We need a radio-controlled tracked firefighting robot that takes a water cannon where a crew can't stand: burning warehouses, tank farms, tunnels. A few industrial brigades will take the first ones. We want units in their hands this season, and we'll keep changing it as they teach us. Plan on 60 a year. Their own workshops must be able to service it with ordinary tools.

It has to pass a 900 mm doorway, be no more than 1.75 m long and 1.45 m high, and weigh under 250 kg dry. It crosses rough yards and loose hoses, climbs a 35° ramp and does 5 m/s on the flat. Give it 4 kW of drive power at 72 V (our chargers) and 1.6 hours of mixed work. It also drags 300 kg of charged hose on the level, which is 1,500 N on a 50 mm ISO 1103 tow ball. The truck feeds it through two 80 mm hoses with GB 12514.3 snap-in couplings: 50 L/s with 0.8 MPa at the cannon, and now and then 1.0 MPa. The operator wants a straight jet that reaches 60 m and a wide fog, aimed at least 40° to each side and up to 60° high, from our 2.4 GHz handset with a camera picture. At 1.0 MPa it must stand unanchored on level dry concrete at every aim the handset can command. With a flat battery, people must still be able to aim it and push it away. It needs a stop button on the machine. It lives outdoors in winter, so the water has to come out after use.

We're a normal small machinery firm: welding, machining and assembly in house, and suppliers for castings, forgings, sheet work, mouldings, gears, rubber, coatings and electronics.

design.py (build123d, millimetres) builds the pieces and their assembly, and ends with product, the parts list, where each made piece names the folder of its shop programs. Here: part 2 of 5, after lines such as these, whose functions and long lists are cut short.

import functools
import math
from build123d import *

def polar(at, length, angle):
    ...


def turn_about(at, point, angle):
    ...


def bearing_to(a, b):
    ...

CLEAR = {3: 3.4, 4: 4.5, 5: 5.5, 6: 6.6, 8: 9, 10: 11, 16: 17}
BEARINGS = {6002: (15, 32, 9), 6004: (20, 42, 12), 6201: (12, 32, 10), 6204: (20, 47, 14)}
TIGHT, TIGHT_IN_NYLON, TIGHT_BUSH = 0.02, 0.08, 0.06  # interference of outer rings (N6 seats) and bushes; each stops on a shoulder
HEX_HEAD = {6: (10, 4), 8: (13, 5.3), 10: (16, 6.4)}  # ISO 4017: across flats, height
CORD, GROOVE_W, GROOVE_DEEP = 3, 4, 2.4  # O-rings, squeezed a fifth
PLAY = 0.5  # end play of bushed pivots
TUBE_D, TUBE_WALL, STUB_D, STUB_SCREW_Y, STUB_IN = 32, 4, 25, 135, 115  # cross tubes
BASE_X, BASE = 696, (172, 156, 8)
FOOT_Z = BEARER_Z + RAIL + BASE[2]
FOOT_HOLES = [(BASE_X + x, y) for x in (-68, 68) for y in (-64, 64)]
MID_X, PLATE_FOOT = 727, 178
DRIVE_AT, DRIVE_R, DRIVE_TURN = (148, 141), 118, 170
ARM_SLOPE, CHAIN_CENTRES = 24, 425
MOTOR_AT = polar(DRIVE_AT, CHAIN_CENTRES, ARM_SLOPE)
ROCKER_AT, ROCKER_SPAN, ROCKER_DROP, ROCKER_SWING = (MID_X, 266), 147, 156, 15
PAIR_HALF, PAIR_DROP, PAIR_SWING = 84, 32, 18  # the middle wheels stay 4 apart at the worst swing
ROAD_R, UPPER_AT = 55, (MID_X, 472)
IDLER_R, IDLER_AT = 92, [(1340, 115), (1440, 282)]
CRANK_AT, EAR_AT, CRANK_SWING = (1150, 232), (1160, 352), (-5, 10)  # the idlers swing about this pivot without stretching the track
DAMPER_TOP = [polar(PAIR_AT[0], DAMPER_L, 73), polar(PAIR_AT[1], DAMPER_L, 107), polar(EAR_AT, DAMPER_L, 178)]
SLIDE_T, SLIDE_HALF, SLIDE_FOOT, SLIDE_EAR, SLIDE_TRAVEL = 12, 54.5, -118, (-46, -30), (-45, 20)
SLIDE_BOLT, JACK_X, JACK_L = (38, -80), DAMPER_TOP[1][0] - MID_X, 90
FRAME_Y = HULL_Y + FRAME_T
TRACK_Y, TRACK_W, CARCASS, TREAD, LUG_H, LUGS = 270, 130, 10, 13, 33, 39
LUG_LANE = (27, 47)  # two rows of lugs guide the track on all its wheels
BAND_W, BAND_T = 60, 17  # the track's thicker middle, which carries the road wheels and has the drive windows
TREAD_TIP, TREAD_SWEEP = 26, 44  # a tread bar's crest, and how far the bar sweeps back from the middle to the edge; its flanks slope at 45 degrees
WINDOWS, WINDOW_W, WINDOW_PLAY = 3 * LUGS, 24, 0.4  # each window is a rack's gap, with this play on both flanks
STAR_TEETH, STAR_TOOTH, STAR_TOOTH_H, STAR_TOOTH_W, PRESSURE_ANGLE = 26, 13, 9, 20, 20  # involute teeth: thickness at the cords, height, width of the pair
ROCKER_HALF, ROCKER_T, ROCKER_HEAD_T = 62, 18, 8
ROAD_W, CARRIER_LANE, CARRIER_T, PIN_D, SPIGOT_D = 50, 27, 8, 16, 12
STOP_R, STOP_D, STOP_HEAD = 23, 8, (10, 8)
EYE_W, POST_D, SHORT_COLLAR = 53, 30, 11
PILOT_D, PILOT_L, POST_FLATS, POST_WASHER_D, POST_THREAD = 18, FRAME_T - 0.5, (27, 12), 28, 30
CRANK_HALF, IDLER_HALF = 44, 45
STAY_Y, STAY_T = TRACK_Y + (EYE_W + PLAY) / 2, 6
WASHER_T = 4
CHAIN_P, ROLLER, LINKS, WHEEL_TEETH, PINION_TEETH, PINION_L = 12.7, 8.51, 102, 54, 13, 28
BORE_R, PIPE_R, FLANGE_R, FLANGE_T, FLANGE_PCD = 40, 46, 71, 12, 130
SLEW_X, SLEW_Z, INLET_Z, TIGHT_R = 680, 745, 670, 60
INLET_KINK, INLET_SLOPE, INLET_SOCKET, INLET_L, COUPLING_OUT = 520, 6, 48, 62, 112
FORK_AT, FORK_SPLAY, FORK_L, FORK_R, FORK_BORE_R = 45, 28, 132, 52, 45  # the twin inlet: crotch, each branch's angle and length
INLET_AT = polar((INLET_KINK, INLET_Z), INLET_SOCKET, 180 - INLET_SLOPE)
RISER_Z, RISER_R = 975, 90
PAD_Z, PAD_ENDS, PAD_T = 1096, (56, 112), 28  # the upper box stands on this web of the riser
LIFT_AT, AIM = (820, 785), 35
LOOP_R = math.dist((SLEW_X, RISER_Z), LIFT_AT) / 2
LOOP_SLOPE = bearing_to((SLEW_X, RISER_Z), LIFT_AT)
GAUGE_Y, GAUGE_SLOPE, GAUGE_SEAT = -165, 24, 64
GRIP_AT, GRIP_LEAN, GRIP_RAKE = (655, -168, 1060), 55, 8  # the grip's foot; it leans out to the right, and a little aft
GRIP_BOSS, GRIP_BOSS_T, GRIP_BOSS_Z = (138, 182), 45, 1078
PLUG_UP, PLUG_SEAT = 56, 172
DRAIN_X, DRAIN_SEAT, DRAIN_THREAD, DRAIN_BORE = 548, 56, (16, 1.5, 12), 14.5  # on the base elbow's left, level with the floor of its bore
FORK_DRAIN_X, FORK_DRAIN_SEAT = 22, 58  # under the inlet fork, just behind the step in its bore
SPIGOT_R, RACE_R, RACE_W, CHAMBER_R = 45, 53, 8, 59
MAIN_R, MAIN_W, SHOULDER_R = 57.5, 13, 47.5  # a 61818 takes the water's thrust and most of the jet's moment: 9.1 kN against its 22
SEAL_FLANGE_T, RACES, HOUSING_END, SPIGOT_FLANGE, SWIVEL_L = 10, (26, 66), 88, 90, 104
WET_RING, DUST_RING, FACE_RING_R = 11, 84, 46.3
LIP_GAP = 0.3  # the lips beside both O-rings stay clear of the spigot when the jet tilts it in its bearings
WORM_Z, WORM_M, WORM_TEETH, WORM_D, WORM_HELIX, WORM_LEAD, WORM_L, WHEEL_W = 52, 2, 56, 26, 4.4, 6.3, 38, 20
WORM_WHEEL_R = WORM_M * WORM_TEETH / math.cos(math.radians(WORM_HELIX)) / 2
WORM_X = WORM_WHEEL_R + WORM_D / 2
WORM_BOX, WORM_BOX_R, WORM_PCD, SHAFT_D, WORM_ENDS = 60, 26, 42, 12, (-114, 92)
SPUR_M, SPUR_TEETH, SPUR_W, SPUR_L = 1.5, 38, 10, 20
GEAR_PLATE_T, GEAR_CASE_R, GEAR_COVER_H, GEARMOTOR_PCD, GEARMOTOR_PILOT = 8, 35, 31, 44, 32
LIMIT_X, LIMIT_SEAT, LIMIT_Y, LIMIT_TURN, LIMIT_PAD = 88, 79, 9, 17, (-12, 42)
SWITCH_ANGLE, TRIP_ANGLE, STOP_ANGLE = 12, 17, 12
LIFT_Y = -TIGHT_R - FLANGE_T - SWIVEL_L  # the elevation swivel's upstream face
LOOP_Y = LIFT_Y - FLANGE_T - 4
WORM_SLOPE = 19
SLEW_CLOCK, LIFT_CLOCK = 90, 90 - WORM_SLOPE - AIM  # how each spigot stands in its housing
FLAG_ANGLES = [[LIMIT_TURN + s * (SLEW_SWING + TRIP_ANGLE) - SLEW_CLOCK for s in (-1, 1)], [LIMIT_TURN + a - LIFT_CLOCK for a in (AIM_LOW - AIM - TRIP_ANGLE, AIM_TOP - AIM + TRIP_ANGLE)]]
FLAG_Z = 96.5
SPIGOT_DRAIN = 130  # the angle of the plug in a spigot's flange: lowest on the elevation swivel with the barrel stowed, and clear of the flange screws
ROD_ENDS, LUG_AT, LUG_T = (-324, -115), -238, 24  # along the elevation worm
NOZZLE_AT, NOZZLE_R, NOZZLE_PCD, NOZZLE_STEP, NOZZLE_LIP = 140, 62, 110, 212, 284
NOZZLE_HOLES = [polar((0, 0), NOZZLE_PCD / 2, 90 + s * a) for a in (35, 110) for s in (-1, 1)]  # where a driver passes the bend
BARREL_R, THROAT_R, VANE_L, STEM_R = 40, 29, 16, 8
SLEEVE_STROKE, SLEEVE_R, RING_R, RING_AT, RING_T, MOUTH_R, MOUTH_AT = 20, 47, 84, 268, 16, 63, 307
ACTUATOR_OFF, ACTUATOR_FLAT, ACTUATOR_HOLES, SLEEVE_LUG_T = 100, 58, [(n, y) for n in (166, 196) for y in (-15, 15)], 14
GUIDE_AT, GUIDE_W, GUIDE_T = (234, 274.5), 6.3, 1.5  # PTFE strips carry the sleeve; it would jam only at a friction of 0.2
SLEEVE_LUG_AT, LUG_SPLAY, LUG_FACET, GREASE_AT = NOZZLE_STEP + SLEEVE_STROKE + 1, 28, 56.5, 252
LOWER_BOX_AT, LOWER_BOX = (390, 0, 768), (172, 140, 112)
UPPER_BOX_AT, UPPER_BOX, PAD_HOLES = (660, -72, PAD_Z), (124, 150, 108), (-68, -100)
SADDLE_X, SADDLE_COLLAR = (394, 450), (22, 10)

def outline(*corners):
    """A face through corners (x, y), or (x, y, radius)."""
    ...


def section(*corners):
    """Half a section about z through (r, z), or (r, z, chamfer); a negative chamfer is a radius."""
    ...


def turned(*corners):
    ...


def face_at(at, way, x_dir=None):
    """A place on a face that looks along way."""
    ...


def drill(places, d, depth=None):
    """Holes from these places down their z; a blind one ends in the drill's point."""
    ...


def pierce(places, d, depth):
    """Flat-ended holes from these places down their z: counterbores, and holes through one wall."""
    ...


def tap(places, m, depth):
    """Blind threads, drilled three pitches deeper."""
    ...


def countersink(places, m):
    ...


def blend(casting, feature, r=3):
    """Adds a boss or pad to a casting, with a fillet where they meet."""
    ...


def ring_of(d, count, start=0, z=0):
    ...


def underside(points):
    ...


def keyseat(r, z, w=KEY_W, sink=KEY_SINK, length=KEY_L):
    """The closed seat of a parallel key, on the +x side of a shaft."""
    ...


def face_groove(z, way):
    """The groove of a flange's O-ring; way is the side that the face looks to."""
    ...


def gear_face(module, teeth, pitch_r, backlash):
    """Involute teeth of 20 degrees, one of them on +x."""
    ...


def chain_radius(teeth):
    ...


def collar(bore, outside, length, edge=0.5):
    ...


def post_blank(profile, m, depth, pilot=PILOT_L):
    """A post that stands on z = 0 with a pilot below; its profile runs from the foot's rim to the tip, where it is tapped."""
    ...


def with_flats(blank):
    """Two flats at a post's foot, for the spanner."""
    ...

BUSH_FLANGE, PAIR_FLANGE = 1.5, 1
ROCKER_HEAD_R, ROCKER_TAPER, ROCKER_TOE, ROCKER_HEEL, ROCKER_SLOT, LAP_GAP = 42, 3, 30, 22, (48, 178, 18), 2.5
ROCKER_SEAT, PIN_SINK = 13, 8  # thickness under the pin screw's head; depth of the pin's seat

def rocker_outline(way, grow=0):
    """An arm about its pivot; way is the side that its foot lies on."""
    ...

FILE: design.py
def rocker_casting(way, stock=0):
    """A slotted arm with 2 degrees of draft."""
    (a, b, wide), along, grow = ROCKER_SLOT, bearing_to((0, 0), (way * ROCKER_SPAN, -ROCKER_DROP)), 0.035 * stock
    with BuildPart() as rocker:
        extrude(Plane.XY.offset(-stock) * rocker_outline(way, grow), ROCKER_T + 2 * stock, taper=2)
        with BuildSketch(Plane.XY.offset(-stock)):
            with Locations(polar((0, 0), (a + b) / 2, along)):
                SlotOverall(b - a - 2 * grow, wide - 2 * grow, rotation=along)
        extrude(amount=ROCKER_T + 2 * stock, taper=-2, mode=Mode.SUBTRACT)
    return rocker.part


def rocker_plate(way, lap):
    """The lap for the other arm's head is milled from this height up."""
    x, y = way * ROCKER_SPAN, -ROCKER_DROP
    with BuildPart() as rocker:
        add(rocker_casting(way))
        extrude(Plane.XY.offset(lap) * rocker_outline(-way, LAP_GAP), ROCKER_T - ROCKER_HEAD_T, mode=Mode.SUBTRACT)
        drill([(0, 0)], 28)
        drill([(x, y)], CLEAR[8])
        pierce([(x, y, ROCKER_T)], 17, ROCKER_T - ROCKER_SEAT)
        pierce(underside([(x, y, 0)]), PIN_D, PIN_SINK)
        pierce(underside([(x, y + STOP_R, 0)]), *STOP_HEAD)
    return rocker.part


def make_rocker_plate():
    return rocker_plate(-1, 0)


def make_lapped_rocker_plate():
    return rocker_plate(1, ROCKER_HEAD_T)


def make_pair_pin():
    end = ROCKER_HALF + PIN_SINK
    with BuildPart() as pin:
        revolve(section((0, -end), (PIN_D / 2 - 0.02, -end, 0.7), (PIN_D / 2 - 0.02, end, 0.7), (0, end)), Axis.Z)
        tap([(0, 0, end), *underside([(0, 0, -end)])], 8, 18)
    return pin.part


PAIR_SPACER_L = ROCKER_HALF - CARRIER_LANE - CARRIER_T - PAIR_FLANGE - PLAY / 2


def make_pair_spacer():  # backs the stop pin right up to the carrier
    with BuildPart() as spacer:
        extrude(outline((-13, -12, 11), (13, -12, 11), (8, STOP_R + 8, 7), (-8, STOP_R + 8, 7)), PAIR_SPACER_L)
        drill([(0, 0)], PIN_D)
        drill([(0, STOP_R)], STOP_D)
    return spacer.part


def make_stop_pin():  # its head is trapped in the rocker plate
    r, head, top, tip = STOP_D / 2 - 0.02, STOP_HEAD[0] / 2 - 0.02, STOP_HEAD[1] - 0.2, CARRIER_LANE + 1 - ROCKER_HALF
    with BuildPart() as pin:
        revolve(section((0, tip), (r, tip, 0.5), (r, 0), (head, 0), (head, top, 0.5), (0, top)), Axis.Z)
    return pin.part


def make_wheel_carrier():
    ends = [(s * PAIR_HALF, -PAIR_DROP) for s in (-1, 1)]
    with BuildPart() as carrier:
        with BuildSketch():
            add(outline((-PAIR_HALF - 15, -PAIR_DROP - 19, 13), (0, -19, 40), (PAIR_HALF + 15, -PAIR_DROP - 19, 13), (PAIR_HALF + 15, -PAIR_DROP + 9, 13), (24, 12, 10), (17, STOP_R + 11, 6), (-17, STOP_R + 11, 6), (-24, 12, 10), (-PAIR_HALF - 15, -PAIR_DROP + 9, 13)))
            SlotArc(Edge.make_circle(STOP_R, start_angle=90 - PAIR_SWING + 0.6, end_angle=90 + PAIR_SWING - 0.6), STOP_D + 0.6, mode=Mode.SUBTRACT)  # ends the swing
            for end in ends:
                with Locations((0.53 * end[0], 0.5 * end[1])):
                    SlotOverall(40, 10, rotation=bearing_to((0, 0), end), mode=Mode.SUBTRACT)
        extrude(amount=CARRIER_T)
        drill([(0, 0)], 18)
        drill(ends, SPIGOT_D)
    return carrier.part


ROAD_SEAT = 13  # half the distance between a road wheel's bearings
ROAD_OUT, ROAD_JOURNAL = ROAD_SEAT + BEARINGS[6002][2], BEARINGS[6002][0] / 2 - 0.01
CUP_D, CUP_FLANGE, CUP_KNURL = 40, (50, 2), 12  # the flange's diameter and thickness; the knurled length


def make_bearing_cup():  # two meet in a road wheel as its hub; the straight knurl bites 0.4 deep, and the nylon's bore grows by 0.22 a side when wet and hot
    seat, under = (BEARINGS[6002][1] - TIGHT) / 2, ROAD_OUT - CUP_FLANGE[1]
    with BuildPart() as cup:
        revolve(section((13.5, 0), (CUP_D / 2, 0, 1), (CUP_D / 2, under), (CUP_FLANGE[0] / 2, under), (CUP_FLANGE[0] / 2, ROAD_OUT, 0.3), (seat, ROAD_OUT, 0.5), (seat, ROAD_SEAT), (13.5, ROAD_SEAT)), Axis.Z)
    return cup.part


def make_road_wheel():  # it has room to swell between the cups' flanges
    r, floor = CUP_FLANGE[0] / 2 + 0.3, ROAD_OUT - CUP_FLANGE[1] - PLAY / 2
    half = [((CUP_D - TIGHT_IN_NYLON) / 2, floor, 1), (r, floor), (r, ROAD_OUT), (36, ROAD_OUT), (39, ROAD_W / 2), (ROAD_R, ROAD_W / 2, -3)]
    with BuildPart() as wheel:
        revolve(section(*half, *[(c[0], -c[1], *c[2:]) for c in half[::-1]]), Axis.Z)
    return wheel.part


def make_wheel_axle():
    end = CARRIER_LANE + CARRIER_T - 0.5
    half = [(9.5, ROAD_SEAT), (ROAD_JOURNAL, ROAD_SEAT), (ROAD_JOURNAL, CARRIER_LANE - 0.5, 0.5), (SPIGOT_D / 2 - 0.02, CARRIER_LANE - 0.5), (SPIGOT_D / 2 - 0.02, end, 0.4), (0, end)]
    with BuildPart() as axle:
        revolve(section(*half, *[(c[0], -c[1], *c[2:]) for c in half[::-1]]), Axis.Z)
        tap([(0, 0, end), *underside([(0, 0, -end)])], 8, 18)
    return axle.part


def make_wheel_spacer():
    return collar(15.2, 20, CARRIER_LANE - ROAD_OUT, 0.3)


def make_wheel_sleeve():
    return collar(15.2, 20, 2 * ROAD_SEAT, 0.3)


SLIDE_SEAT = 4  # depth of the upper post's seat


def make_tension_slide():  # two jack screws lift it off the damper posts, and two bolts lock it
    (low, high), ear = SLIDE_EAR, JACK_X + 10
    half = [(SLIDE_HALF, SLIDE_FOOT, 4), (SLIDE_HALF, low, 4), (ear, low, 3), (ear, high, 3), (SLIDE_HALF, high, 8), (18, 22, 14)]
    with BuildPart() as slide:
        with BuildSketch():
            add(outline(*half, *[(-c[0], *c[1:]) for c in half[::-1]]))
            with Locations(*[(s * SLIDE_BOLT[0], SLIDE_BOLT[1] - sum(SLIDE_TRAVEL) / 2) for s in (-1, 1)]):
                SlotCenterToCenter(SLIDE_TRAVEL[1] - SLIDE_TRAVEL[0], CLEAR[10], rotation=90, mode=Mode.SUBTRACT)
            add(outline((-19, SLIDE_FOOT + 14, 6), (19, SLIDE_FOOT + 14, 6), (19, low, 6), (-19, low, 6)), mode=Mode.SUBTRACT)
        extrude(amount=SLIDE_T)
        drill([(0, 0)], CLEAR[10])
        pierce([(0, 0, SLIDE_T)], PILOT_D, SLIDE_SEAT)
        countersink(underside([(0, 0, 0)]), 10)
        pierce([face_at((s * JACK_X, high, SLIDE_T / 2), (0, 1, 0)) for s in (-1, 1)], 6, high - low + 1)  # M6
    return slide.part


def upper_post_blank():
    shoulder, end = [TRACK_Y + y - FRAME_Y - SLIDE_T for y in (-ROAD_OUT, CARRIER_LANE - 0.5)]
    return post_blank([(POST_D / 2, shoulder - 1.5, 0.5), (10, shoulder - 1.5), (10, shoulder), (ROAD_JOURNAL, shoulder), (ROAD_JOURNAL, end, 0.7)], 8, 16, SLIDE_SEAT - 0.5)


def make_upper_wheel_post():
    return with_flats(upper_post_blank())


def damper_post_blank(shoulder=2 * TRACK_Y - STAY_Y - FRAME_Y):
    """A collar, the pin for the damper's eye, and a spigot in the stay."""
    pin, spigot, end = PIN_D / 2 - 0.02, SPIGOT_D / 2 - 0.02, STAY_Y - FRAME_Y
    return post_blank([(POST_D / 2, shoulder, 2), (pin, shoulder), (pin, end, 0.4), (spigot, end), (spigot, end + STAY_T - 0.5, 0.4)], 8, 16)


def make_damper_post():
    return with_flats(damper_post_blank())


def make_idler_damper_post():
    return with_flats(damper_post_blank(SHORT_COLLAR))


EYE_END = SHORT_COLLAR + EYE_W + PLAY


def make_damper_spacer():  # keeps the idler damper's eye against its post's collar
    return collar(PIN_D + 0.1, 22, STAY_Y - FRAME_Y - EYE_END, 0.3)


def make_short_damper_post():
    pin = PIN_D / 2 - 0.02
    with BuildPart() as post:
        revolve(section((0, 0), (POST_D / 2, 0, 0.5), (POST_D / 2, SHORT_COLLAR, 2), (pin, SHORT_COLLAR), (pin, EYE_END, 0.4), (0, EYE_END)), Axis.Z)
        tap([(0, 0, EYE_END)], 8, 16)
        tap(underside([(0, 0, 0)]), 10, 22)
    return post.part


def make_damper_stay():  # ties the posts' outer ends to the rocker's stub
    posts = [(x - MID_X, z - ROCKER_AT[1]) for x, z in DAMPER_TOP]
    (rear, top), front = posts[0], posts[2][0]
    with BuildPart() as stay:
        extrude(outline((-5, -38, 20), (front + 17, top - 12, 14), (front + 17, top + 17, 14), (rear - 28, top + 17, 15)), STAY_T)
        extrude(outline((0, 26, 8), (48, top - 18, 8), (-42, top - 18, 8)), STAY_T, mode=Mode.SUBTRACT)
        drill([(0, 0)], STUB_D + 0.2)
        drill(posts, SPIGOT_D + 0.2)
    return stay.part


CRANK_HUBS = [(x - CRANK_AT[0], z - CRANK_AT[1]) for x, z in IDLER_AT]
CRANK_EAR = (EAR_AT[0] - CRANK_AT[0], EAR_AT[1] - CRANK_AT[1])
EAR_FACE = TRACK_Y - FRAME_Y - 2 * SHORT_COLLAR - EYE_W - PLAY


def idler_arm_casting(stock=0):
    """A bell crank: a triangle of ribs between the pivot and two idler hubs, with an ear for the damper"""
    hubs = (((0, 0), 23, CRANK_HALF), (CRANK_HUBS[0], 29, IDLER_HALF), (CRANK_HUBS[1], 29, IDLER_HALF), (CRANK_EAR, 18, EAR_FACE))
    with BuildPart() as arm:
        with BuildSketch() as ribs:
            for a, b, width in (((0, 0), CRANK_HUBS[0], 30), ((0, 0), CRANK_HUBS[1], 30), (*CRANK_HUBS, 30), ((0, 0), CRANK_EAR, 30), (CRANK_EAR, (CRANK_HUBS[1][0] / 2, CRANK_HUBS[1][1] / 2), 20)):
                with Locations(((a[0] + b[0]) / 2, (a[1] + b[1]) / 2)):
                    SlotCenterToCenter(math.dist(a, b), width, rotation=bearing_to(a, b))
            for at, r, _ in hubs:
                with Locations(at):
                    Circle(r + 6)
            fillet(ribs.vertices(), 5)
        extrude(amount=9, both=True, taper=3)
        for at, r, half in hubs:
            blend(arm, Pos(at) * turned((0, -half - stock), (r - 0.035 * (half + stock), -half - stock), (r, 0), (r - 0.035 * (half + stock), half + stock), (0, half + stock)))
    return arm.part


TOOLING_HOLES = [((a[0] + b[0]) / 2, (a[1] + b[1]) / 2) for a, b in (((0, 0), CRANK_HUBS[0]), ((0, 0), CRANK_HUBS[1]), CRANK_HUBS, ((0, 0), CRANK_EAR))]  # hold it on the mill


def make_idler_arm():
    d, w = BEARINGS[6004][1] - TIGHT, BEARINGS[6004][2]
    with BuildPart() as arm:
        add(idler_arm_casting())
        drill(TOOLING_HOLES, CLEAR[6])
        drill([(0, 0)], 28)
        drill([CRANK_EAR], CLEAR[10])
        drill(CRANK_HUBS, 36)
        pierce([face_at((*hub, s * IDLER_HALF), (0, 0, s)) for hub in CRANK_HUBS for s in (-1, 1)], d, w)
    return arm.part


DISC_BACK, DISC_SEAT, DISC_FLOOR, DISC_FACE, DISC_BORE, CAP_SPIGOT_R, CAP_BARB = LUG_LANE[1] + 2 - IDLER_HALF, 14, 20, 25, 30, 30, 0.5
CAP_TIP, CAP_ROOF, CAP_RELIEF, CAP_GAP = -5.6, 6, 7, 22
CAP_GAPS = ring_of(2 * CAP_SPIGOT_R, 6)


def make_idler_axle():
    seat, end = IDLER_HALF - BEARINGS[6004][2], IDLER_HALF + DISC_SEAT - 0.5
    half = [(12.5, seat, 0.5), (10, seat), (10, IDLER_HALF), (9.97, IDLER_HALF + 1), (9.97, end, 0.7), (0, end)]
    with BuildPart() as axle:
        revolve(section(*half, *[(c[0], -c[1], *c[2:]) for c in half[::-1]]), Axis.Z)
        tap([(0, 0, end), *underside([(0, 0, -end)])], 8, 16)
    return axle.part


def make_idler_hub():  # carries the disc between its flange and the washer, and takes the screw's clamp force
    r = DISC_BORE / 2 - 0.03
    with BuildPart() as hub:
        revolve(section((10, 0, 0.3), (13, 0), (13, 1), (30, 1, 0.5), (30, DISC_BACK), (r, DISC_BACK), (r, DISC_SEAT, 0.5), (10, DISC_SEAT, 0.3)), Axis.Z)
    return hub.part


def make_idler_washer():
    return collar(8.5, 52, WASHER_T)


def make_idler_disc():
    r = CAP_SPIGOT_R
    groove = [(r, DISC_FLOOR - 3), (r + 0.8, DISC_FLOOR - 3), (r + 0.8, DISC_SEAT + 0.5), (r, DISC_SEAT + 0.5)]  # for the cap's barb
    with BuildPart() as disc:
        revolve(section((DISC_BORE / 2, DISC_BACK, 0.5), (IDLER_R, DISC_BACK, -3), (IDLER_R, DISC_FACE, -4), (63, DISC_FACE), (58, DISC_FLOOR), (r, DISC_FLOOR, 0.5), *groove, (r, DISC_SEAT), (DISC_BORE / 2, DISC_SEAT)), Axis.Z)
    return disc.part


def idler_cap_blank():
    r = CAP_SPIGOT_R
    with BuildPart() as blank:
        revolve(section((0, CAP_ROOF), (r - 1.3, CAP_ROOF), (r - 1.3, CAP_TIP), (r - 0.4, CAP_TIP), (r + CAP_BARB, -4), (r + CAP_BARB, -3.6), (r - 0.02, -3.1), (r - 0.02, 0), (50, 0), (50, 10, -6), (0, 10)), Axis.Z)
    return blank.part


def make_idler_cap():  # six barbed fingers: a palm pushes it on with 120 N, and it is prised off with 200 N
    r = CAP_SPIGOT_R + CAP_BARB + 0.2
    with BuildPart() as cap:
        add(idler_cap_blank())
        revolve(section((r, 0), (r + CAP_RELIEF, 0), (r + CAP_RELIEF, CAP_ROOF), (r, CAP_ROOF)), Axis.Z, mode=Mode.SUBTRACT)
        pierce(underside([(x, y, CAP_TIP) for x, y, _ in CAP_GAPS]), CAP_GAP, CAP_ROOF - CAP_TIP)
    return cap.part


# ---------------------------------------------------------------- track and chain, each drawn in place
TRACK_WHEELS = [(DRIVE_AT, DRIVE_R), (IDLER_AT[0], IDLER_R), (IDLER_AT[1], IDLER_R), (UPPER_AT, ROAD_R)]


def tangent(a, b):
    """The direction of the normal where a belt that runs anticlockwise leaves wheel a for wheel b."""
    return bearing_to(a[0], b[0]) - math.degrees(math.acos((a[1] - b[1]) / math.dist(a[0], b[0])))


@functools.cache
def track_line(offset):
    """The track's loop at this distance outside its running face, from the drive wheel's first gap."""
    normals = [tangent(a, b) % 360 for a, b in zip(TRACK_WHEELS, TRACK_WHEELS[1:] + TRACK_WHEELS[:1])]
    wheels, edges = TRACK_WHEELS + TRACK_WHEELS[:1], []
    for k, (start, end) in enumerate(zip([DRIVE_TURN] + normals, normals + [DRIVE_TURN])):
        at, r = wheels[k]
        edges.append(Edge.make_three_point_arc(*[polar(at, r + offset, start + f * ((end - start) % 360)) for f in (0, 0.5, 1)]))
        if k < 4:
            edges.append(Edge.make_line(polar(at, r + offset, end), polar(wheels[k + 1][0], wheels[k + 1][1] + offset, end)))
    return edges


@functools.cache
def cord_depth():
    """How far the cords lie outside the running face; on them, windows and teeth have the same pitch."""
    return (STAR_TEETH * sum(e.length for e in track_line(0)) / math.tau - WINDOWS * DRIVE_R) / (WINDOWS - STAR_TEETH)


def on_track(s):
    """The place on the running face at this distance along the cords; it looks outward along its y."""
    edges = track_line(cord_depth())
    s %= sum(e.length for e in edges)
    for edge in edges:
        if s <= edge.length:
            break
        s -= edge.length
    way = edge % (s / edge.length)
    return Location(edge @ (s / edge.length), (0, 0, math.degrees(math.atan2(way.Y, way.X)) + 180)) * Pos(0, -cord_depth())


def tread_bar(s, side):
    """One arm of a chevron, from the windows to the track's edge; it is drawn on past the carcass and the crest."""
    corners = [(way * (TREAD_TIP / 2 + CARCASS + TREAD - depth), depth) for way, depth in ((-1, CARCASS - 2), (1, CARCASS - 2), (1, CARCASS + TREAD + 3), (-1, CARCASS + TREAD + 3))]
    end = lambda middle, z: Wire.make_polygon([(on_track(middle + x) * Pos(0, depth, side * z)).position for x, depth in corners])
    return Solid.make_loft([end(s - TREAD_SWEEP / 2, WINDOW_W / 2), end(s + TREAD_SWEEP / 2, TRACK_W / 2)], ruled=True)


def make_rubber_track():
    pitch = math.tau * (DRIVE_R + cord_depth()) / STAR_TEETH
    lugs, loop = [k * pitch * WINDOWS / LUGS for k in range(LUGS)], lambda depth: Face(Wire(track_line(depth)))
    half = lambda depth: STAR_TOOTH / 2 + WINDOW_PLAY + (cord_depth() - min(depth, STAR_TOOTH_H)) * math.tan(math.radians(PRESSURE_ANGLE))
    depths = (-2, STAR_TOOTH_H, BAND_T + 1)
    with BuildPart() as track:
        extrude(loop(CARCASS), TRACK_W / 2, both=True)
        extrude(loop(BAND_T), BAND_W / 2, both=True)
        add([tread_bar(s, side) for s in lugs for side in (-1, 1)])
        extrude(loop(CARCASS + TREAD), TRACK_W, both=True, mode=Mode.INTERSECT)
        extrude(loop(0), TRACK_W, both=True, mode=Mode.SUBTRACT)
        with BuildSketch():
            with Locations(*[on_track((k + 0.5) * pitch) for k in range(WINDOWS)]):
                add(outline(*[(half(d), d) for d in depths], *[(-half(d), d) for d in depths[::-1]]))
        extrude(amount=WINDOW_W / 2, both=True, mode=Mode.SUBTRACT)
        with BuildSketch(Plane.XY.offset(LUG_LANE[0]), Plane.XY.offset(-LUG_LANE[1])):
            with Locations(*[on_track(s) for s in lugs]):
                add(outline((-19, 2), (-5, -LUG_H), (5, -LUG_H), (19, 2)))
        extrude(amount=LUG_LANE[1] - LUG_LANE[0])
    return track.part


@functools.cache
def chain_pins():
    """The pins, anticlockwise from the chain wheel's first gap; the lower run sags to take up the spare length."""
    r1, r2 = chain_radius(WHEEL_TEETH), chain_radius(PINION_TEETH)
    top = tangent((MOTOR_AT, r2), (DRIVE_AT, r1)) % 360

    def arcs(sag_r):
        a, b = sag_r - r1, sag_r - r2
        centre = polar(DRIVE_AT, a, ARM_SLOPE + math.degrees(math.acos((a * a + CHAIN_CENTRES ** 2 - b * b) / (2 * a * CHAIN_CENTRES))))
        leave, meet = bearing_to(centre, DRIVE_AT) % 360, bearing_to(centre, MOTOR_AT) % 360
        run = math.dist(polar(MOTOR_AT, r2, top), polar(DRIVE_AT, r1, top)) / CHAIN_P
        return [((leave - DRIVE_TURN) * WHEEL_TEETH / 360, lambda s: polar(DRIVE_AT, r1, DRIVE_TURN + s * 360 / WHEEL_TEETH)),
                (math.radians(meet - leave) * sag_r / CHAIN_P, lambda s: polar(centre, sag_r, leave + math.degrees(s * CHAIN_P / sag_r))),
                ((top - meet) % 360 * PINION_TEETH / 360, lambda s: polar(MOTOR_AT, r2, meet + s * 360 / PINION_TEETH)),
                (run, lambda s: polar(polar(MOTOR_AT, r2, top), s * CHAIN_P, top + 90)),
                ((DRIVE_TURN - top) * WHEEL_TEETH / 360, lambda s: polar(DRIVE_AT, r1, top + s * 360 / WHEEL_TEETH))]

    low, high = 400, 20000
    for _ in range(40):
        low, high = ((low + high) / 2, high) if sum(n for n, _ in arcs((low + high) / 2)) > LINKS else (low, (low + high) / 2)
    pins = []
    for s in range(LINKS):
        for length, place in arcs(low):
            if s < length:
                break
            s -= length
        pins.append(place(s))
    return pins


PINION_TURN = bearing_to(MOTOR_AT, max(chain_pins(), key=lambda p: p[0]))


def make_drive_chain():  # the plates' round ends are faceted
    plate = outline(*[polar((s * CHAIN_P / 2, 0), 5.8, a + 90 - 90 * s) for s in (1, -1) for a in (-126, -90, -54, -18, 18, 54, 90, 126)])
    with BuildPart() as inner:
        for z in (-5.6, 3.9):
            extrude(Plane.XY.offset(z) * plate, 1.7)
        with Locations((-CHAIN_P / 2, 0), (CHAIN_P / 2, 0)):
            Cylinder(ROLLER / 2, 7.8)
    with BuildPart() as outer:
        for z in (-7.2, 5.6):
            extrude(Plane.XY.offset(z) * plate, 1.6)
        with BuildSketch(Plane.XY.offset(7.2), Plane.XY.offset(-8.4)):
            with Locations((-CHAIN_P / 2, 0), (CHAIN_P / 2, 0)):
                RegularPolygon(2.3, 6)
        extrude(amount=1.2)
    pins = chain_pins()
    places = [Location(((a[0] + b[0]) / 2, (a[1] + b[1]) / 2, 0), (0, 0, bearing_to(a, b))) for a, b in zip(pins, pins[1:] + pins[:1])]
    links = [inner.part.solids(), outer.part.solids()]
    return Part(Compound([Solid(solid.wrapped.Moved(place.wrapped)) for k, place in enumerate(places) for solid in links[k % 2]]).wrapped)


# ---------------------------------------------------------------- waterway: cored sand castings, parted on their XY plane
SLEW = face_at((SLEW_X, 0, SLEW_Z), (0, 0, 1), (-1, 0, 0))
LIFT = face_at((LIFT_AT[0], LIFT_Y, LIFT_AT[1]), (0, 1, 0), Vector(1, 0, 0).rotate(Axis.Y, WORM_SLOPE - 90))
JET = Vector(1, 0, 0).rotate(Axis.Y, -AIM)
RISER = face_at((SLEW_X, 0, SLEW_Z + SWIVEL_L), (-1, 0, 0), (0, -1, 0))
LOOP_WAY = Vector(1, 0, 0).rotate(Axis.Y, -LOOP_SLOPE)
LOOP = face_at(((SLEW_X + LIFT_AT[0]) / 2, LOOP_Y, (RISER_Z + LIFT_AT[1]) / 2), LOOP_WAY.cross(Vector(0, -1, 0)), LOOP_WAY)
OUTLET = face_at((LIFT_AT[0], 0, LIFT_AT[1]), JET.rotate(Axis.Y, -90), JET)
NOZZLE = face_at((LIFT_AT[0], 0, LIFT_AT[1]), JET, JET.rotate(Axis.Y, 90))
FORK = face_at((INLET_AT[0], 0, INLET_AT[1]), Vector(0, 0, 1).rotate(Axis.Y, INLET_SLOPE), Vector(-1, 0, 0).rotate(Axis.Y, INLET_SLOPE))
FORK_MOUTHS = [face_at(polar((FORK_AT, 0), FORK_L, s * FORK_SPLAY), polar((0, 0), 1, s * FORK_SPLAY), (0, 0, 1)) for s in (1, -1)]
INLETS = [FORK * at for at in FORK_MOUTHS]  # right, left
BOX_SEATS = [FORK.inverse() * Pos(x, 0, LOWER_BOX_AT[2] - SADDLE_COLLAR[1]) for x in SADDLE_X]
SIDE_VIEW = face_at((0, 0, 0), (0, -1, 0), (1, 0, 0))
SWIVELS, CLOCKS = (SLEW, LIFT), (SLEW_CLOCK, LIFT_CLOCK)
# Five screws a flange: the sixth place lies under the bend
UPSTREAM_SCREWS = [[at * face_at(p, (0, 0, -1)) for p in ring_of(FLANGE_PCD, 6, gap, -FLANGE_T)[1:]] for at, gap in zip(SWIVELS, (0, -60))]
DOWNSTREAM_SCREWS = [[at * Pos(p) for p in ring_of(FLANGE_PCD, 6, clock, SWIVEL_L + FLANGE_T)[1:]] for at, clock in zip(SWIVELS, CLOCKS)]
NOZZLE_SCREWS = [NOZZLE * face_at((*p, NOZZLE_AT - FLANGE_T), (0, 0, -1)) for p in NOZZLE_HOLES]
RISER_RISE, PAD_RISE, GRIP_RISE = [z - SLEW_Z - SWIVEL_L for z in (RISER_Z, PAD_Z, GRIP_BOSS_Z)]
GAUGE_SEAT_AT = face_at(Vector(SLEW_X, GAUGE_Y, RISER_Z) + Vector(-GAUGE_SEAT, 0, 0).rotate(Axis.Y, GAUGE_SLOPE), Vector(-1, 0, 0).rotate(Axis.Y, GAUGE_SLOPE))
GRIP_SEAT_AT = face_at(GRIP_AT, Vector(0, 0, 1).rotate(Axis.Y, -GRIP_RAKE).rotate(Axis.X, GRIP_LEAN))
PLUG_SEAT_AT = face_at((PLUG_SEAT, PLUG_UP, 0), (1, 0, 0), (0, 1, 0))
FORK_DRAIN_AT = face_at((FORK_DRAIN_X, 0, -FORK_DRAIN_SEAT), (0, 0, -1))
DRAIN_SEAT_AT = face_at((DRAIN_X, INLET_Z - BORE_R + DRAIN_BORE / 2 - 1, -DRAIN_SEAT), (0, 0, -1), (1, 0, 0))
# Centre lines: (x, y), or (x, y, bend radius)
BASE_LINE = [(SLEW_X, SLEW_Z), (SLEW_X, INLET_Z, TIGHT_R), (INLET_KINK, INLET_Z, 200), INLET_AT]
RISER_LINE = [(0, 0), (0, RISER_RISE, RISER_R), (-LOOP_Y, RISER_RISE)]
LOOP_LINE = [(LOOP_R, LOOP_Y - LIFT_Y), (LOOP_R, LOOP_R, LOOP_R), (-LOOP_R, LOOP_R, LOOP_R), (-LOOP_R, 0)]
OUTLET_LINE = [(0, -TIGHT_R - FLANGE_T), (0, 0, TIGHT_R), (NOZZLE_AT, 0)]


def pipe(line, r, past=0):
    """A round bar along a centre line, drawn on past both its ends."""
    start, solids = polar(line[0], past, bearing_to(line[1], line[0])), []
    corners = line[1:-1] + [polar(line[-1], past, bearing_to(line[-2], line[-1]))]
    for before, corner, after in zip(line, corners, line[2:] + [None]):
        way = bearing_to(before, corner)
        turn = (bearing_to(corner, after) - way + 180) % 360 - 180 if after else 0
        cut = corner[2] * math.tan(math.radians(abs(turn) / 2)) if after else 0
        end = polar(corner, -cut, way)
        disc = lambda at: Face(Wire.make_circle(r, Plane(at, x_dir=(0, 0, 1), z_dir=polar((0, 0), 1, way))))
        if math.dist(start, end) > 1e-3:
            solids.append(Solid.extrude(disc(start), Vector(end) - Vector(start)))
        if after:
            solids.append(Solid.revolve(disc(end), abs(turn), Axis(polar(end, corner[2], way + math.copysign(90, turn)), (0, 0, turn))))
            start = polar(corner, cut, way + turn)
    return solids


def mouth(line, end):
    """The place on one end of a centre line, looking outward."""
    a, b = (line[0], line[1]) if end == 0 else (line[-1], line[-2])
    return face_at((*a[:2], 0), polar((0, 0), 1, bearing_to(b, a)), (0, 0, 1))


def drafted_disc(r, t):
    """A disc that stands across the parting; its top slopes both ways along x, for draft."""
    roof = section((-r - 1, 0), (r + 1, 0), (r + 1, t), (0, t + 0.02 * r), (-r - 1, t))
    return Solid.extrude(Pos(0, -r - 1) * roof, (0, 2 * r + 2, 0)) & Solid.make_cylinder(r, 2 * t + 3)


def cast_flange(at, r):
    """A flange on a pipe's mouth, with a blend behind it."""
    add(at * Rot(180, 0, 0) * drafted_disc(r, FLANGE_T + 0.5))
    add(at * turned((0, -FLANGE_T), (PIPE_R + 11, -FLANGE_T), (PIPE_R + 1.5, -FLANGE_T - 2.5, -3), (PIPE_R - 2, -FLANGE_T - 9), (0, -FLANGE_T - 9)))

def screw_holes(piece, screws):
    """Spot-faced holes for M6 screws that are placed on the robot."""
    places = [piece.inverse() * at for at in screws]
    pierce(places, CLEAR[6], FLANGE_T + 1)
    pierce([at * Pos(0, 0, 1.5) for at in places], 11, 1.5)


def drafted(face, up, taper=2):
    """A pad that stands on both sides of the parting."""
    return Solid.extrude_taper(face, (0, 0, up), taper) + Solid.extrude_taper(-face, (0, 0, -up), taper)


def base_elbow_casting():
    x0, x1 = BASE_X - BASE[0] / 2 + 2, BASE_X + BASE[0] / 2 - 2
    with BuildPart() as elbow:
        add(pipe(BASE_LINE, PIPE_R))
        cast_flange(mouth(BASE_LINE, 0), FLANGE_R)
        add(mouth(BASE_LINE, 1) * Solid.revolve(section((0, 0), (54, 0), (54, -8), (51, -10, -2), (51, -15, -2), (53, -17), (53, -22), (PIPE_R + 1, -27, -3), (PIPE_R - 2, -34), (0, -34)), 360, Axis.Z))
        foot = lambda z, thick, inset: Plane.XY.offset(z) * outline((x0 + inset, FOOT_Z), (x1 - inset, FOOT_Z), (x1 - inset, FOOT_Z + thick), (x0 + inset, FOOT_Z + thick))
        loft([foot(4 - BASE[1] / 2, 12, 2), foot(0, 14, 0), foot(BASE[1] / 2 - 4, 12, 2)], ruled=True)
        blend(elbow, drafted(outline((SLEW_X - 30, FOOT_Z + 6), (SLEW_X + 52, FOOT_Z + 6), (SLEW_X + 40, SLEW_Z - 30), (SLEW_X - 30, INLET_Z)), 5), 2)
        add(drafted(outline((SLEW_X + 3, FOOT_Z + 6), (SLEW_X + 15, FOOT_Z + 6), (SLEW_X + 15, SLEW_Z - 22), (SLEW_X + 3, SLEW_Z - 22)), 42))
        add(DRAIN_SEAT_AT * turned((0, 0), (13.5, 0), (15, -DRAIN_SEAT), (0, -DRAIN_SEAT)))
    return elbow.part


def make_base_elbow():
    with BuildPart() as elbow:
        add(base_elbow_casting())
        add(pipe(BASE_LINE, BORE_R, 2), mode=Mode.SUBTRACT)
        pierce([DRAIN_SEAT_AT], DRAIN_THREAD[0], DRAIN_THREAD[2] + 3)  # M16 x 1.5: the low point of base, slew swivel and riser
        drill([DRAIN_SEAT_AT], DRAIN_BORE, DRAIN_SEAT)
        screw_holes(SIDE_VIEW, UPSTREAM_SCREWS[0])
        pierce([face_at((at.position.X, FOOT_Z, -at.position.Y), (0, -1, 0)) for at in UPSTREAM_SCREWS[0]], 11, 16)  # ways for the driver
        pierce([face_at((x, FOOT_Z, y), (0, -1, 0)) for x, y in FOOT_HOLES], 8, 16)  # M8, for screws from below
    return elbow.part


def grip_boss():
    """A square boss on one side of the parting, with a sloping seat."""
    (a, b), foot = GRIP_BOSS, RISER_RISE + 4
    with BuildPart() as boss:
        extrude(outline((a, foot), (b, foot), (b, GRIP_RISE), (a, GRIP_RISE)), GRIP_BOSS_T, taper=1.5)
        split(bisect_by=Plane(RISER.inverse() * GRIP_SEAT_AT), keep=Keep.BOTTOM)
    return boss.part


def riser_casting():
    boss = grip_boss()
    with BuildPart() as riser:
        add(pipe(RISER_LINE, PIPE_R))
        cast_flange(mouth(RISER_LINE, 0), FLANGE_R)
        blend(riser, drafted(outline((PAD_ENDS[0], RISER_RISE - 10), (PAD_ENDS[1], RISER_RISE - 10), (PAD_ENDS[1], PAD_RISE + 2), (PAD_ENDS[0], PAD_RISE + 2)), PAD_T / 2))
        blend(riser, boss)
        add(RISER.inverse() * GAUGE_SEAT_AT * Solid.make_cone(24, 12, 24, Plane((0, 0, -24))))
    return riser.part


def make_riser():
    with BuildPart() as riser:
        add(riser_casting())
        add(pipe(RISER_LINE, BORE_R, 2), mode=Mode.SUBTRACT)
        screw_holes(RISER, DOWNSTREAM_SCREWS[0])
        extrude(outline((0, PAD_RISE), (PAD_ENDS[1] + 4, PAD_RISE), (PAD_ENDS[1] + 4, PAD_RISE + 9), (0, PAD_RISE + 9)), 20, both=True, mode=Mode.SUBTRACT)
        tap([face_at((-y, PAD_RISE, 0), (0, 1, 0)) for y in PAD_HOLES], 6, 15)
        tap([RISER.inverse() * GRIP_SEAT_AT], 8, 18)
        pierce([RISER.inverse() * GAUGE_SEAT_AT], 10, GAUGE_SEAT - BORE_R + 2)  # M10 x 1, sealed with thread tape
    return riser.part


def return_bend_casting():
    with BuildPart() as bend:
        add(pipe(LOOP_LINE, PIPE_R))
        cast_flange(mouth(LOOP_LINE, 0), FLANGE_R)
        blend(bend, PLUG_SEAT_AT * turned((0, 0), (15, 0), (19, -3), (20, -44), (0, -44)))
    return bend.part


def make_return_bend():
    with BuildPart() as bend:
        add(return_bend_casting())
        add(pipe(LOOP_LINE, BORE_R, 2), mode=Mode.SUBTRACT)
        screw_holes(LOOP, UPSTREAM_SCREWS[1])
        pierce([PLUG_SEAT_AT * Rot(0, 0, 180)], 12, 32)  # drain, M12 x 1.5
    return bend.part


BACK_FACE_R = 49.3  # the nozzle flange is faced behind, where the bend keeps a spot facer out


def outlet_elbow_casting():
    with BuildPart() as elbow:
        add(pipe(OUTLET_LINE, PIPE_R))
        cast_flange(mouth(OUTLET_LINE, 0), FLANGE_R)
        cast_flange(mouth(OUTLET_LINE, 1), NOZZLE_R)
    return elbow.part


def make_outlet_elbow():
    with BuildPart() as elbow:
        add(outlet_elbow_casting())
        add(pipe(OUTLET_LINE, BORE_R, 2), mode=Mode.SUBTRACT)
        screw_holes(OUTLET, DOWNSTREAM_SCREWS[1])
        pierce([OUTLET.inverse() * at for at in NOZZLE_SCREWS], CLEAR[6], FLANGE_T + 1)
        add(mouth(OUTLET_LINE, 1) * Solid.revolve(section((BACK_FACE_R, -FLANGE_T), (FLANGE_R, -FLANGE_T), (FLANGE_R, -FLANGE_T - 4), (BACK_FACE_R, -FLANGE_T - 4)), 360, Axis.Z), mode=Mode.SUBTRACT)
    return elbow.part


def fork_branches(r, start=0):
    """The trunk and both branches as one solid: the right half of a bent bar, and its mirror image."""
    with BuildPart() as branches:
        add(pipe([(start, 0), (FORK_AT, 0, 100), polar((FORK_AT, 0), FORK_L, FORK_SPLAY)], r))
        split(bisect_by=Plane.XZ, keep=Keep.BOTTOM)
        mirror(about=Plane.XZ)
    return branches.part


FORK_CONE, FORK_BOSS_R, FORK_BOSS_TOP = 10, 13, 84


def fork_core():
    cone = Solid.make_cone(BORE_R, FORK_BORE_R, FORK_CONE, Plane.YZ)
    return fork_branches(FORK_BORE_R, FORK_CONE) + cone


def inlet_fork_casting():
    with BuildPart() as fork:
        add(fork_branches(FORK_R))
        for seat in BOX_SEATS:
            blend(fork, Pos(seat.position.X, 0) * Rot(0, 0, 180) * turned((0, 0), (FORK_BOSS_R + 3, 0), (FORK_BOSS_R, FORK_BOSS_TOP), (0, FORK_BOSS_TOP)), 4)
        add(FORK_DRAIN_AT * turned((0, 0), (13.5, 0), (15, -FORK_DRAIN_SEAT), (0, -FORK_DRAIN_SEAT)))
    return fork.part


def make_inlet_fork():  # joins two 80 mm hoses, and carries the lower box on two bosses
    with BuildPart() as fork:
        add(inlet_fork_casting())
        add(fork_core(), mode=Mode.SUBTRACT)
        pierce([FORK_DRAIN_AT], DRAIN_THREAD[0], FORK_DRAIN_SEAT - FORK_BORE_R + 3)  # M16 x 1.5: the low point of inlets and fork
        with Locations(*BOX_SEATS):
            Box(40, 40, 20, align=(Align.CENTER, Align.CENTER, Align.MIN), mode=Mode.SUBTRACT)
        tap(BOX_SEATS, 6, 14)
    return fork.part


TAIL_THREAD, TAIL_SOCKET = 88, 24  # M88 x 2, for the tail of the hose coupling


def make_inlet_pipe():
    floor, r = INLET_L - TAIL_SOCKET, TAIL_THREAD / 2
    with BuildPart() as inlet:
        revolve(section((BORE_R, 0), (FORK_R, 0, 2), (FORK_R, 24), (48, INLET_L), (r, INLET_L, 1), (r, floor + 5), (r + 0.3, floor + 5), (r + 0.3, floor), (BORE_R, floor)), Axis.Z)
    return inlet.part


# ---------------------------------------------------------------- swivel
WORM_FACES = [face_at((WORM_X, s * WORM_BOX, WORM_Z), (0, s, 0), (1, 0, 0)) for s in (-1, 1)]  # gear side, cap side
WORM_HOLES = ring_of(WORM_PCD, 3, 180)
NIPPLE_AT = face_at((-66, 0, WORM_Z), (-1, 0, 0))
LIMIT_PLACE = Location((0, 0, LIMIT_SEAT), (0, 0, LIMIT_TURN))
LIMIT_HOLES = [(LIMIT_X, s * LIMIT_Y) for s in (-1, 1)]


def housing_casting():
    """A barrel with two bands and the worm's tunnel, parted on XZ."""
    a, b = SEAL_FLANGE_T, HOUSING_END
    with BuildPart() as housing:
        revolve(section((0, a), (FLANGE_R, a), (FLANGE_R, a + 20), (66, a + 25, -4), (66, b - 12, -4), (FLANGE_R - 1, b - 8), (FLANGE_R - 1, b), (0, b)), Axis.Z)
        with BuildSketch(Plane.XZ):
            with Locations((WORM_X, WORM_Z)):
                Circle(WORM_BOX_R + 1.6)
        extrude(amount=WORM_BOX, both=True, taper=1.5)
        pad = lambda y, less: Plane.XZ.offset(-y) * outline((56, WORM_Z + less), (LIMIT_X + 7 - less, WORM_Z + less), (LIMIT_X + 8 - less, LIMIT_SEAT + 2 - less), (56, LIMIT_SEAT + 2 - less))
        loft([pad(y, 0.03 * abs(y)) for y in (LIMIT_PAD[0], 0, LIMIT_PAD[1])], ruled=True)
    return housing.part


def make_swivel_housing():
    a, b, lip, groove = RACES[1], RACES[1] + MAIN_W, SHOULDER_R + LIP_GAP, SHOULDER_R + GROOVE_DEEP
    with BuildPart() as housing:
        add(housing_casting())
        revolve(section((0, 0), (CHAMBER_R + 0.7, 0), (CHAMBER_R + 0.7, SEAL_FLANGE_T), (CHAMBER_R, SEAL_FLANGE_T + 0.7), (CHAMBER_R, a), (MAIN_R - TIGHT, a, 0.5), (MAIN_R - TIGHT, b), (54, b), (54, b + 1), (lip, b + 1), (lip, DUST_RING - 2), (groove, DUST_RING - 2),
                        (groove, DUST_RING + 2), (lip, DUST_RING + 2), (lip, HOUSING_END + 1), (0, HOUSING_END + 1)), Axis.Z, mode=Mode.SUBTRACT)
        pierce(WORM_FACES[:1], BEARINGS[6201][1], 2 * WORM_BOX + 1)
        tap([at * Pos(p) for at in WORM_FACES for p in WORM_HOLES], 5, 12)
        tap(underside(ring_of(FLANGE_PCD, 6, 0, SEAL_FLANGE_T)), 6, 15)
        with Locations(LIMIT_PLACE * Pos(FLANGE_R + 0.5, 0)):
            Box(40, 90, 6, align=(Align.MIN, Align.CENTER, Align.MIN), mode=Mode.SUBTRACT)
        tap([LIMIT_PLACE * Pos(p) for p in LIMIT_HOLES], 5, 9)
        pierce([NIPPLE_AT], 6, 9)  # M6
    return housing.part


def make_seal_flange():
    lip, groove, end = SPIGOT_R + LIP_GAP, SPIGOT_R + GROOVE_DEEP, RACES[0] + RACE_W
    with BuildPart() as seal:
        revolve(section((BORE_R, 0), (FLANGE_R, 0, 1), (FLANGE_R, SEAL_FLANGE_T, 1), (CHAMBER_R - 0.03, SEAL_FLANGE_T), (CHAMBER_R - 0.03, end, 1), (RACE_R, end, 0.5), (RACE_R, RACES[0]), (51, RACES[0]), (51, 19), (lip, 19, 1),
                        (lip, WET_RING + 2), (groove, WET_RING + 2), (groove, WET_RING - 2), (lip, WET_RING - 2), (lip, 4), (BORE_R, 4)), Axis.Z)
        face_groove(0, -1)
        drill(ring_of(FLANGE_PCD, 6), CLEAR[6])
    return seal.part


CLIP_T, CLIP_R, CLIP_WASHER_T, WHEEL_KEY = 3, (43.25, 49.65), 2, (4, 2.5, 20)  # a ring without lugs in a DIN 471 groove; DIN 6885 A 4 x 4 x 20
CLIP_AT = RACES[0] - CLIP_WASHER_T
WHEEL_KEYWAY, WHEEL_BORE_R = SPIGOT_R + 1.8, SPIGOT_R + 0.05  # it slides on over a bearing seat


def make_spigot():
    clip, shoulder = CLIP_AT - CLIP_T - 0.15, RACES[1] + MAIN_W
    with BuildPart() as spigot:
        revolve(section((BORE_R, 5), (SPIGOT_R - 1, 5), (SPIGOT_R, 7.5), (SPIGOT_R, clip), (CLIP_R[0], clip), (CLIP_R[0], CLIP_AT), (SPIGOT_R, CLIP_AT), (SPIGOT_R, shoulder), (SHOULDER_R, shoulder, 0.7), (SHOULDER_R, SPIGOT_FLANGE),
                        (FLANGE_R, SPIGOT_FLANGE, 1), (FLANGE_R, SWIVEL_L, 1), (BORE_R, SWIVEL_L)), Axis.Z)
        face_groove(SWIVEL_L, 1)
        drill(ring_of(FLANGE_PCD, 6, 0, SWIVEL_L)[1:], 6)  # M6
        tap([flag_place(a) for a in FLAG_ANGLES[0] + FLAG_ANGLES[1]], 8, 14)
        pierce([flag_place(SPIGOT_DRAIN)], 8, 10)  # drain, M8 x 1
        pierce([flag_place(SPIGOT_DRAIN)], 6, FLANGE_R - BORE_R + 2)
        keyseat(SPIGOT_R, WORM_Z, *WHEEL_KEY)
    return spigot.part


def make_clip_washer():  # lets the clip bear on the inner ring only
    with BuildPart() as washer:
        Cylinder(SHOULDER_R, CLIP_WASHER_T, align=(Align.CENTER, Align.CENTER, Align.MIN))
        drill([(0, 0)], 2 * SPIGOT_R + 0.3)
    return washer.part


def radial(r, angle, z):
    """A place that looks away from a swivel's axis; its x lies along that axis."""
    return face_at((*polar((0, 0), r, angle), z), polar((0, 0), 1, angle), (0, 0, 1))


def flag_place(angle):
    return radial(FLANGE_R, angle, FLAG_Z)


def worm_wheel_blank():
    a, b, tip = RACES[0] + RACE_W, RACES[1], WORM_WHEEL_R + WORM_M
    with BuildPart() as blank:
        revolve(section((WHEEL_BORE_R, a, 0.5), (47.6, a), (50.5, a + 3), (50.5, WORM_Z - WHEEL_W / 2), (tip, WORM_Z - WHEEL_W / 2), (tip, WORM_Z + WHEEL_W / 2), (50.5, WORM_Z + WHEEL_W / 2), (50.5, b - 3), (47.6, b), (WHEEL_BORE_R, b, 0.5)), Axis.Z)
    return blank.part


WORM_BACKLASH, SPUR_BACKLASH = 0.25, 0.12


def make_worm_wheel():
    twist = math.degrees(WHEEL_W * math.tan(math.radians(WORM_HELIX)) / WORM_WHEEL_R)
    teeth = gear_face(WORM_M, WORM_TEETH, WORM_WHEEL_R, WORM_BACKLASH)
    with BuildPart() as wheel:
        loft([Location((0, 0, WORM_Z + s * WHEEL_W / 2), (0, 0, s * twist / 2)) * teeth for s in (-1, 1)], ruled=True)
        add(worm_wheel_blank() & Solid.make_cylinder(50.6, SWIVEL_L))
        drill([(0, 0)], 2 * WHEEL_BORE_R)
        Box(WHEEL_KEYWAY, WHEEL_KEY[0], 2 * SWIVEL_L, align=(Align.MIN, Align.CENTER, Align.CENTER), mode=Mode.SUBTRACT)
    return wheel.part


WORM_TIP, WORM_ROOT = WORM_D / 2 + WORM_M, WORM_D / 2 - 1.2 * WORM_M
WORM_GAP = WORM_LEAD / 2 - 2.4 * WORM_M * math.tan(math.radians(20))  # width of the groove's floor
SHAFT_FLAT = SHAFT_D / 2 - 1
WORM_FLATS = [(WORM_ENDS[0], -WORM_BOX - 12), (WORM_BOX + 9, WORM_ENDS[1])]
ROD_FLATS = [(ROD_ENDS[0], ROD_ENDS[0] + 25), (ROD_ENDS[1] - 14, ROD_ENDS[1])]


def flats(spans):
    """Seats for set screws."""
    for a, b in spans:
        with Locations((SHAFT_FLAT + 2, 0, (a + b) / 2)):
            Box(4, SHAFT_D, b - a, mode=Mode.SUBTRACT)


def worm_blank():
    seat, r = WORM_BOX - BEARINGS[6201][2], SHAFT_D / 2
    half = lambda s, end: [(WORM_TIP, s * (WORM_L / 2 - 4)), (10, s * WORM_L / 2), (10, s * (seat - 3)), (8.5, s * (seat - 1.5)), (8.5, s * seat), (r, s * seat, -0.5), (r, s * WORM_BOX), (r - 0.015, s * (WORM_BOX + 1)), (r - 0.015, end, 0.6), (0, end)]
    with BuildPart() as blank:
        revolve(section(*half(1, WORM_ENDS[1]), *half(-1, WORM_ENDS[0])[::-1]), Axis.Z)
    return blank.part


def make_worm():
    out = WORM_TIP + 0.5
    wide = WORM_GAP / 2 + (out - WORM_ROOT) * math.tan(math.radians(20))
    groove = Solid.sweep(section((WORM_ROOT, -WORM_GAP / 2), (out, -wide), (out, wide), (WORM_ROOT, WORM_GAP / 2)), Edge.make_helix(WORM_LEAD, WORM_LEAD, WORM_D / 2), is_frenet=True)
    with BuildPart() as worm:
        add(Rot(0, 0, 100) * worm_blank())
        for k in range(-4, 4):
            add(Pos(0, 0, k * WORM_LEAD) * groove, mode=Mode.SUBTRACT)
        flats(WORM_FLATS)
    return worm.part


SPUR_R, SPUR_HUB, SPUR_AT, SET_SCREW_Z = SPUR_M * SPUR_TEETH / 2, 13, 12, 15


def spur_blank():
    with BuildPart() as blank:
        revolve(section((SHAFT_D / 2, 0, 0.4), (SPUR_R + SPUR_M, 0), (SPUR_R + SPUR_M, SPUR_W), (SPUR_HUB, SPUR_W), (SPUR_HUB, SPUR_L, 0.5), (SHAFT_D / 2, SPUR_L, 0.4)), Axis.Z)
    return blank.part


def make_spur_gear():
    with BuildPart() as gear:
        extrude(gear_face(SPUR_M, SPUR_TEETH, SPUR_R, SPUR_BACKLASH), SPUR_W)
        add(spur_blank() & Solid.make_cylinder(SPUR_HUB + 1, SPUR_L))
        drill([(0, 0)], SHAFT_D)
        pierce([face_at((SPUR_HUB, 0, SET_SCREW_Z), (1, 0, 0))], 5, SPUR_HUB - 3)  # M5
    return gear.part


COVER_HOLES = [(SPUR_R, s * 28) for s in (-1, 1)]
GEARMOTOR_HOLES = [(2 * SPUR_R + x, y) for x, y, _ in ring_of(GEARMOTOR_PCD, 4, 45)]


def gear_case(height):
    with BuildSketch() as case:
        with Locations((SPUR_R, 0)):
            SlotCenterToCenter(2 * SPUR_R, 2 * GEAR_CASE_R)
    extrude(case.sketch, height)


def make_gear_plate():
    with BuildPart() as plate:
        gear_case(GEAR_PLATE_T)
        drill([(0, 0)], 24)
        drill([(2 * SPUR_R, 0)], GEARMOTOR_PILOT)
        drill(WORM_HOLES + GEARMOTOR_HOLES, CLEAR[5])
        drill(COVER_HOLES, 5)  # M5
    return plate.part


def make_gear_cover():
    with BuildPart() as cover:
        gear_case(GEAR_COVER_H)
        with BuildSketch() as room:
            with Locations((0, 0), (2 * SPUR_R, 0)):
                Circle(SPUR_R + SPUR_M + 1.5)
        extrude(amount=GEAR_COVER_H - 4, mode=Mode.SUBTRACT)
        drill([(0, 0)], SHAFT_D + 0.5)
        drill(COVER_HOLES, CLEAR[5])
    return cover.part


WORM_CAP_T = 6


def make_worm_cap():
    with BuildPart() as cap:
        revolve(section((12, 0), (WORM_BOX_R, 0, 0.5), (WORM_BOX_R, WORM_CAP_T, 1), (SHAFT_D / 2 + 0.15, WORM_CAP_T), (SHAFT_D / 2 + 0.15, 1), (12, 1)), Axis.Z)
        drill(WORM_HOLES, CLEAR[5])
    return cap.part


LIMIT_H, LIMIT_FACES, LIMIT_NOSE = 27, (83, 95), 72.5
SWITCH_TIP, SWITCH_L = FLANGE_R + HEX_HEAD[8][1] + 1.5, 34


def switch_places(r):
    return [radial(r, s * SWITCH_ANGLE, FLAG_Z - LIMIT_SEAT) for s in (-1, 1)]


def make_limit_block():  # a switch for each end of the travel, and between them the nose that the limit bolts' heads stop on
    (near, far), half_head, splay = LIMIT_FACES, HEX_HEAD[8][0] / 2, math.radians(SWITCH_ANGLE - STOP_ANGLE)
    flank = lambda r: polar(polar((0, 0), r, STOP_ANGLE), half_head, STOP_ANGLE - 90)
    side = lambda r: polar(polar((0, 0), r, SWITCH_ANGLE), 9, SWITCH_ANGLE + 90)
    half = [flank(LIMIT_NOSE), (*flank((near + half_head * math.sin(splay)) / math.cos(splay)), 2), (*side(near), 1), (*side(far), 1)]
    with BuildPart() as block:
        extrude(outline(*half, (far / math.cos(math.radians(SWITCH_ANGLE)), 0), *[(c[0], -c[1], *c[2:]) for c in half[::-1]]), LIMIT_H)
        drill(LIMIT_HOLES, CLEAR[5])
        pierce(switch_places(far), 8, far - near + 1)  # M8 x 1
    return block.part


COUPLING_L, COUPLING_R = 26, 11


def make_rod_coupling():
    with BuildPart() as coupling:
        add(collar(SHAFT_D, 2 * COUPLING_R, COUPLING_L))
        pierce([face_at((COUPLING_R, 0, z), (1, 0, 0)) for z in (6, COUPLING_L - 6)], 5, COUPLING_R - 3)  # M5
    return coupling.part


def make_handwheel_rod():  # stations as on the elevation worm
    a, b = ROD_ENDS
    with BuildPart() as rod:
        with Locations((0, 0, (a + b) / 2)):
            Cylinder(SHAFT_D / 2, b - a)
        flats(ROD_FLATS)
    return rod.part


LIFT_WORM_AT = polar(LIFT_AT, WORM_X, 90 - WORM_SLOPE)
LUG_PIPE = turn_about((0, 0), (SLEW_X - LIFT_WORM_AT[0], RISER_Z - LIFT_WORM_AT[1]), WORM_SLOPE)  # the riser, seen from the worm


def make_rod_lug():
    a, b = LUG_AT - LUG_T / 2, LUG_AT + LUG_T / 2
    with BuildPart() as lug:
        extrude(outline((a, -17, 6), (b, -17, 6), (b + 8, LUG_PIPE[1] - 10), (a + 8, LUG_PIPE[1] - 10), (a, 30, 20)), 12.5, both=True)
        drill([LUG_PIPE], 2 * PIPE_R)
        drill([face_at((LUG_AT, 0, 0), (1, 0, 0))], SHAFT_D + 0.5)
    return lug.part


GRIP_L, GRIP_R, GRIP_BORE, GRIP_SEAT_T, GRIP_HEAD, GRIP_RIBS = 120, 17, 22, 40, (38, 32), (8, 12.5, 6)  # the head's diameter and length; the first groove, the pitch and the count


def make_grip():
    (first, pitch, count), r, neck = GRIP_RIBS, GRIP_HEAD[0] / 2, GRIP_L - GRIP_HEAD[1]
    ribs = [(GRIP_R - sink, first + k * pitch + z) for k in range(count) for sink, z in ((0, 0), (2.5, 2), (2.5, 6), (0, 8))]
    with BuildPart() as grip:
        revolve(section((CLEAR[8] / 2, 0), (GRIP_R, 0, 0.5), *ribs, (GRIP_R, neck - 3), (r, neck), (r, GRIP_L, -3), (GRIP_BORE / 2, GRIP_L), (GRIP_BORE / 2, GRIP_SEAT_T), (CLEAR[8] / 2, GRIP_SEAT_T)), Axis.Z)
    return grip.part


# ---------------------------------------------------------------- nozzle; stations as on the jet
SLEEVE_RING, SLEEVE_BORE_R = 262, BARREL_R + 0.08  # the O-ring under the sleeve
GUIDE_FLOOR = SLEEVE_BORE_R - 0.03 - GUIDE_T
LUG_SCREWS = [face_at((*polar((0, 0), LUG_FACET, a), SLEEVE_LUG_AT + SLEEVE_LUG_T / 2), polar((0, 0), 1, a)) for a in (-LUG_SPLAY, LUG_SPLAY)]
GREASE_SCREW = face_at((0, -SLEEVE_R, GREASE_AT), (0, -1, 0))
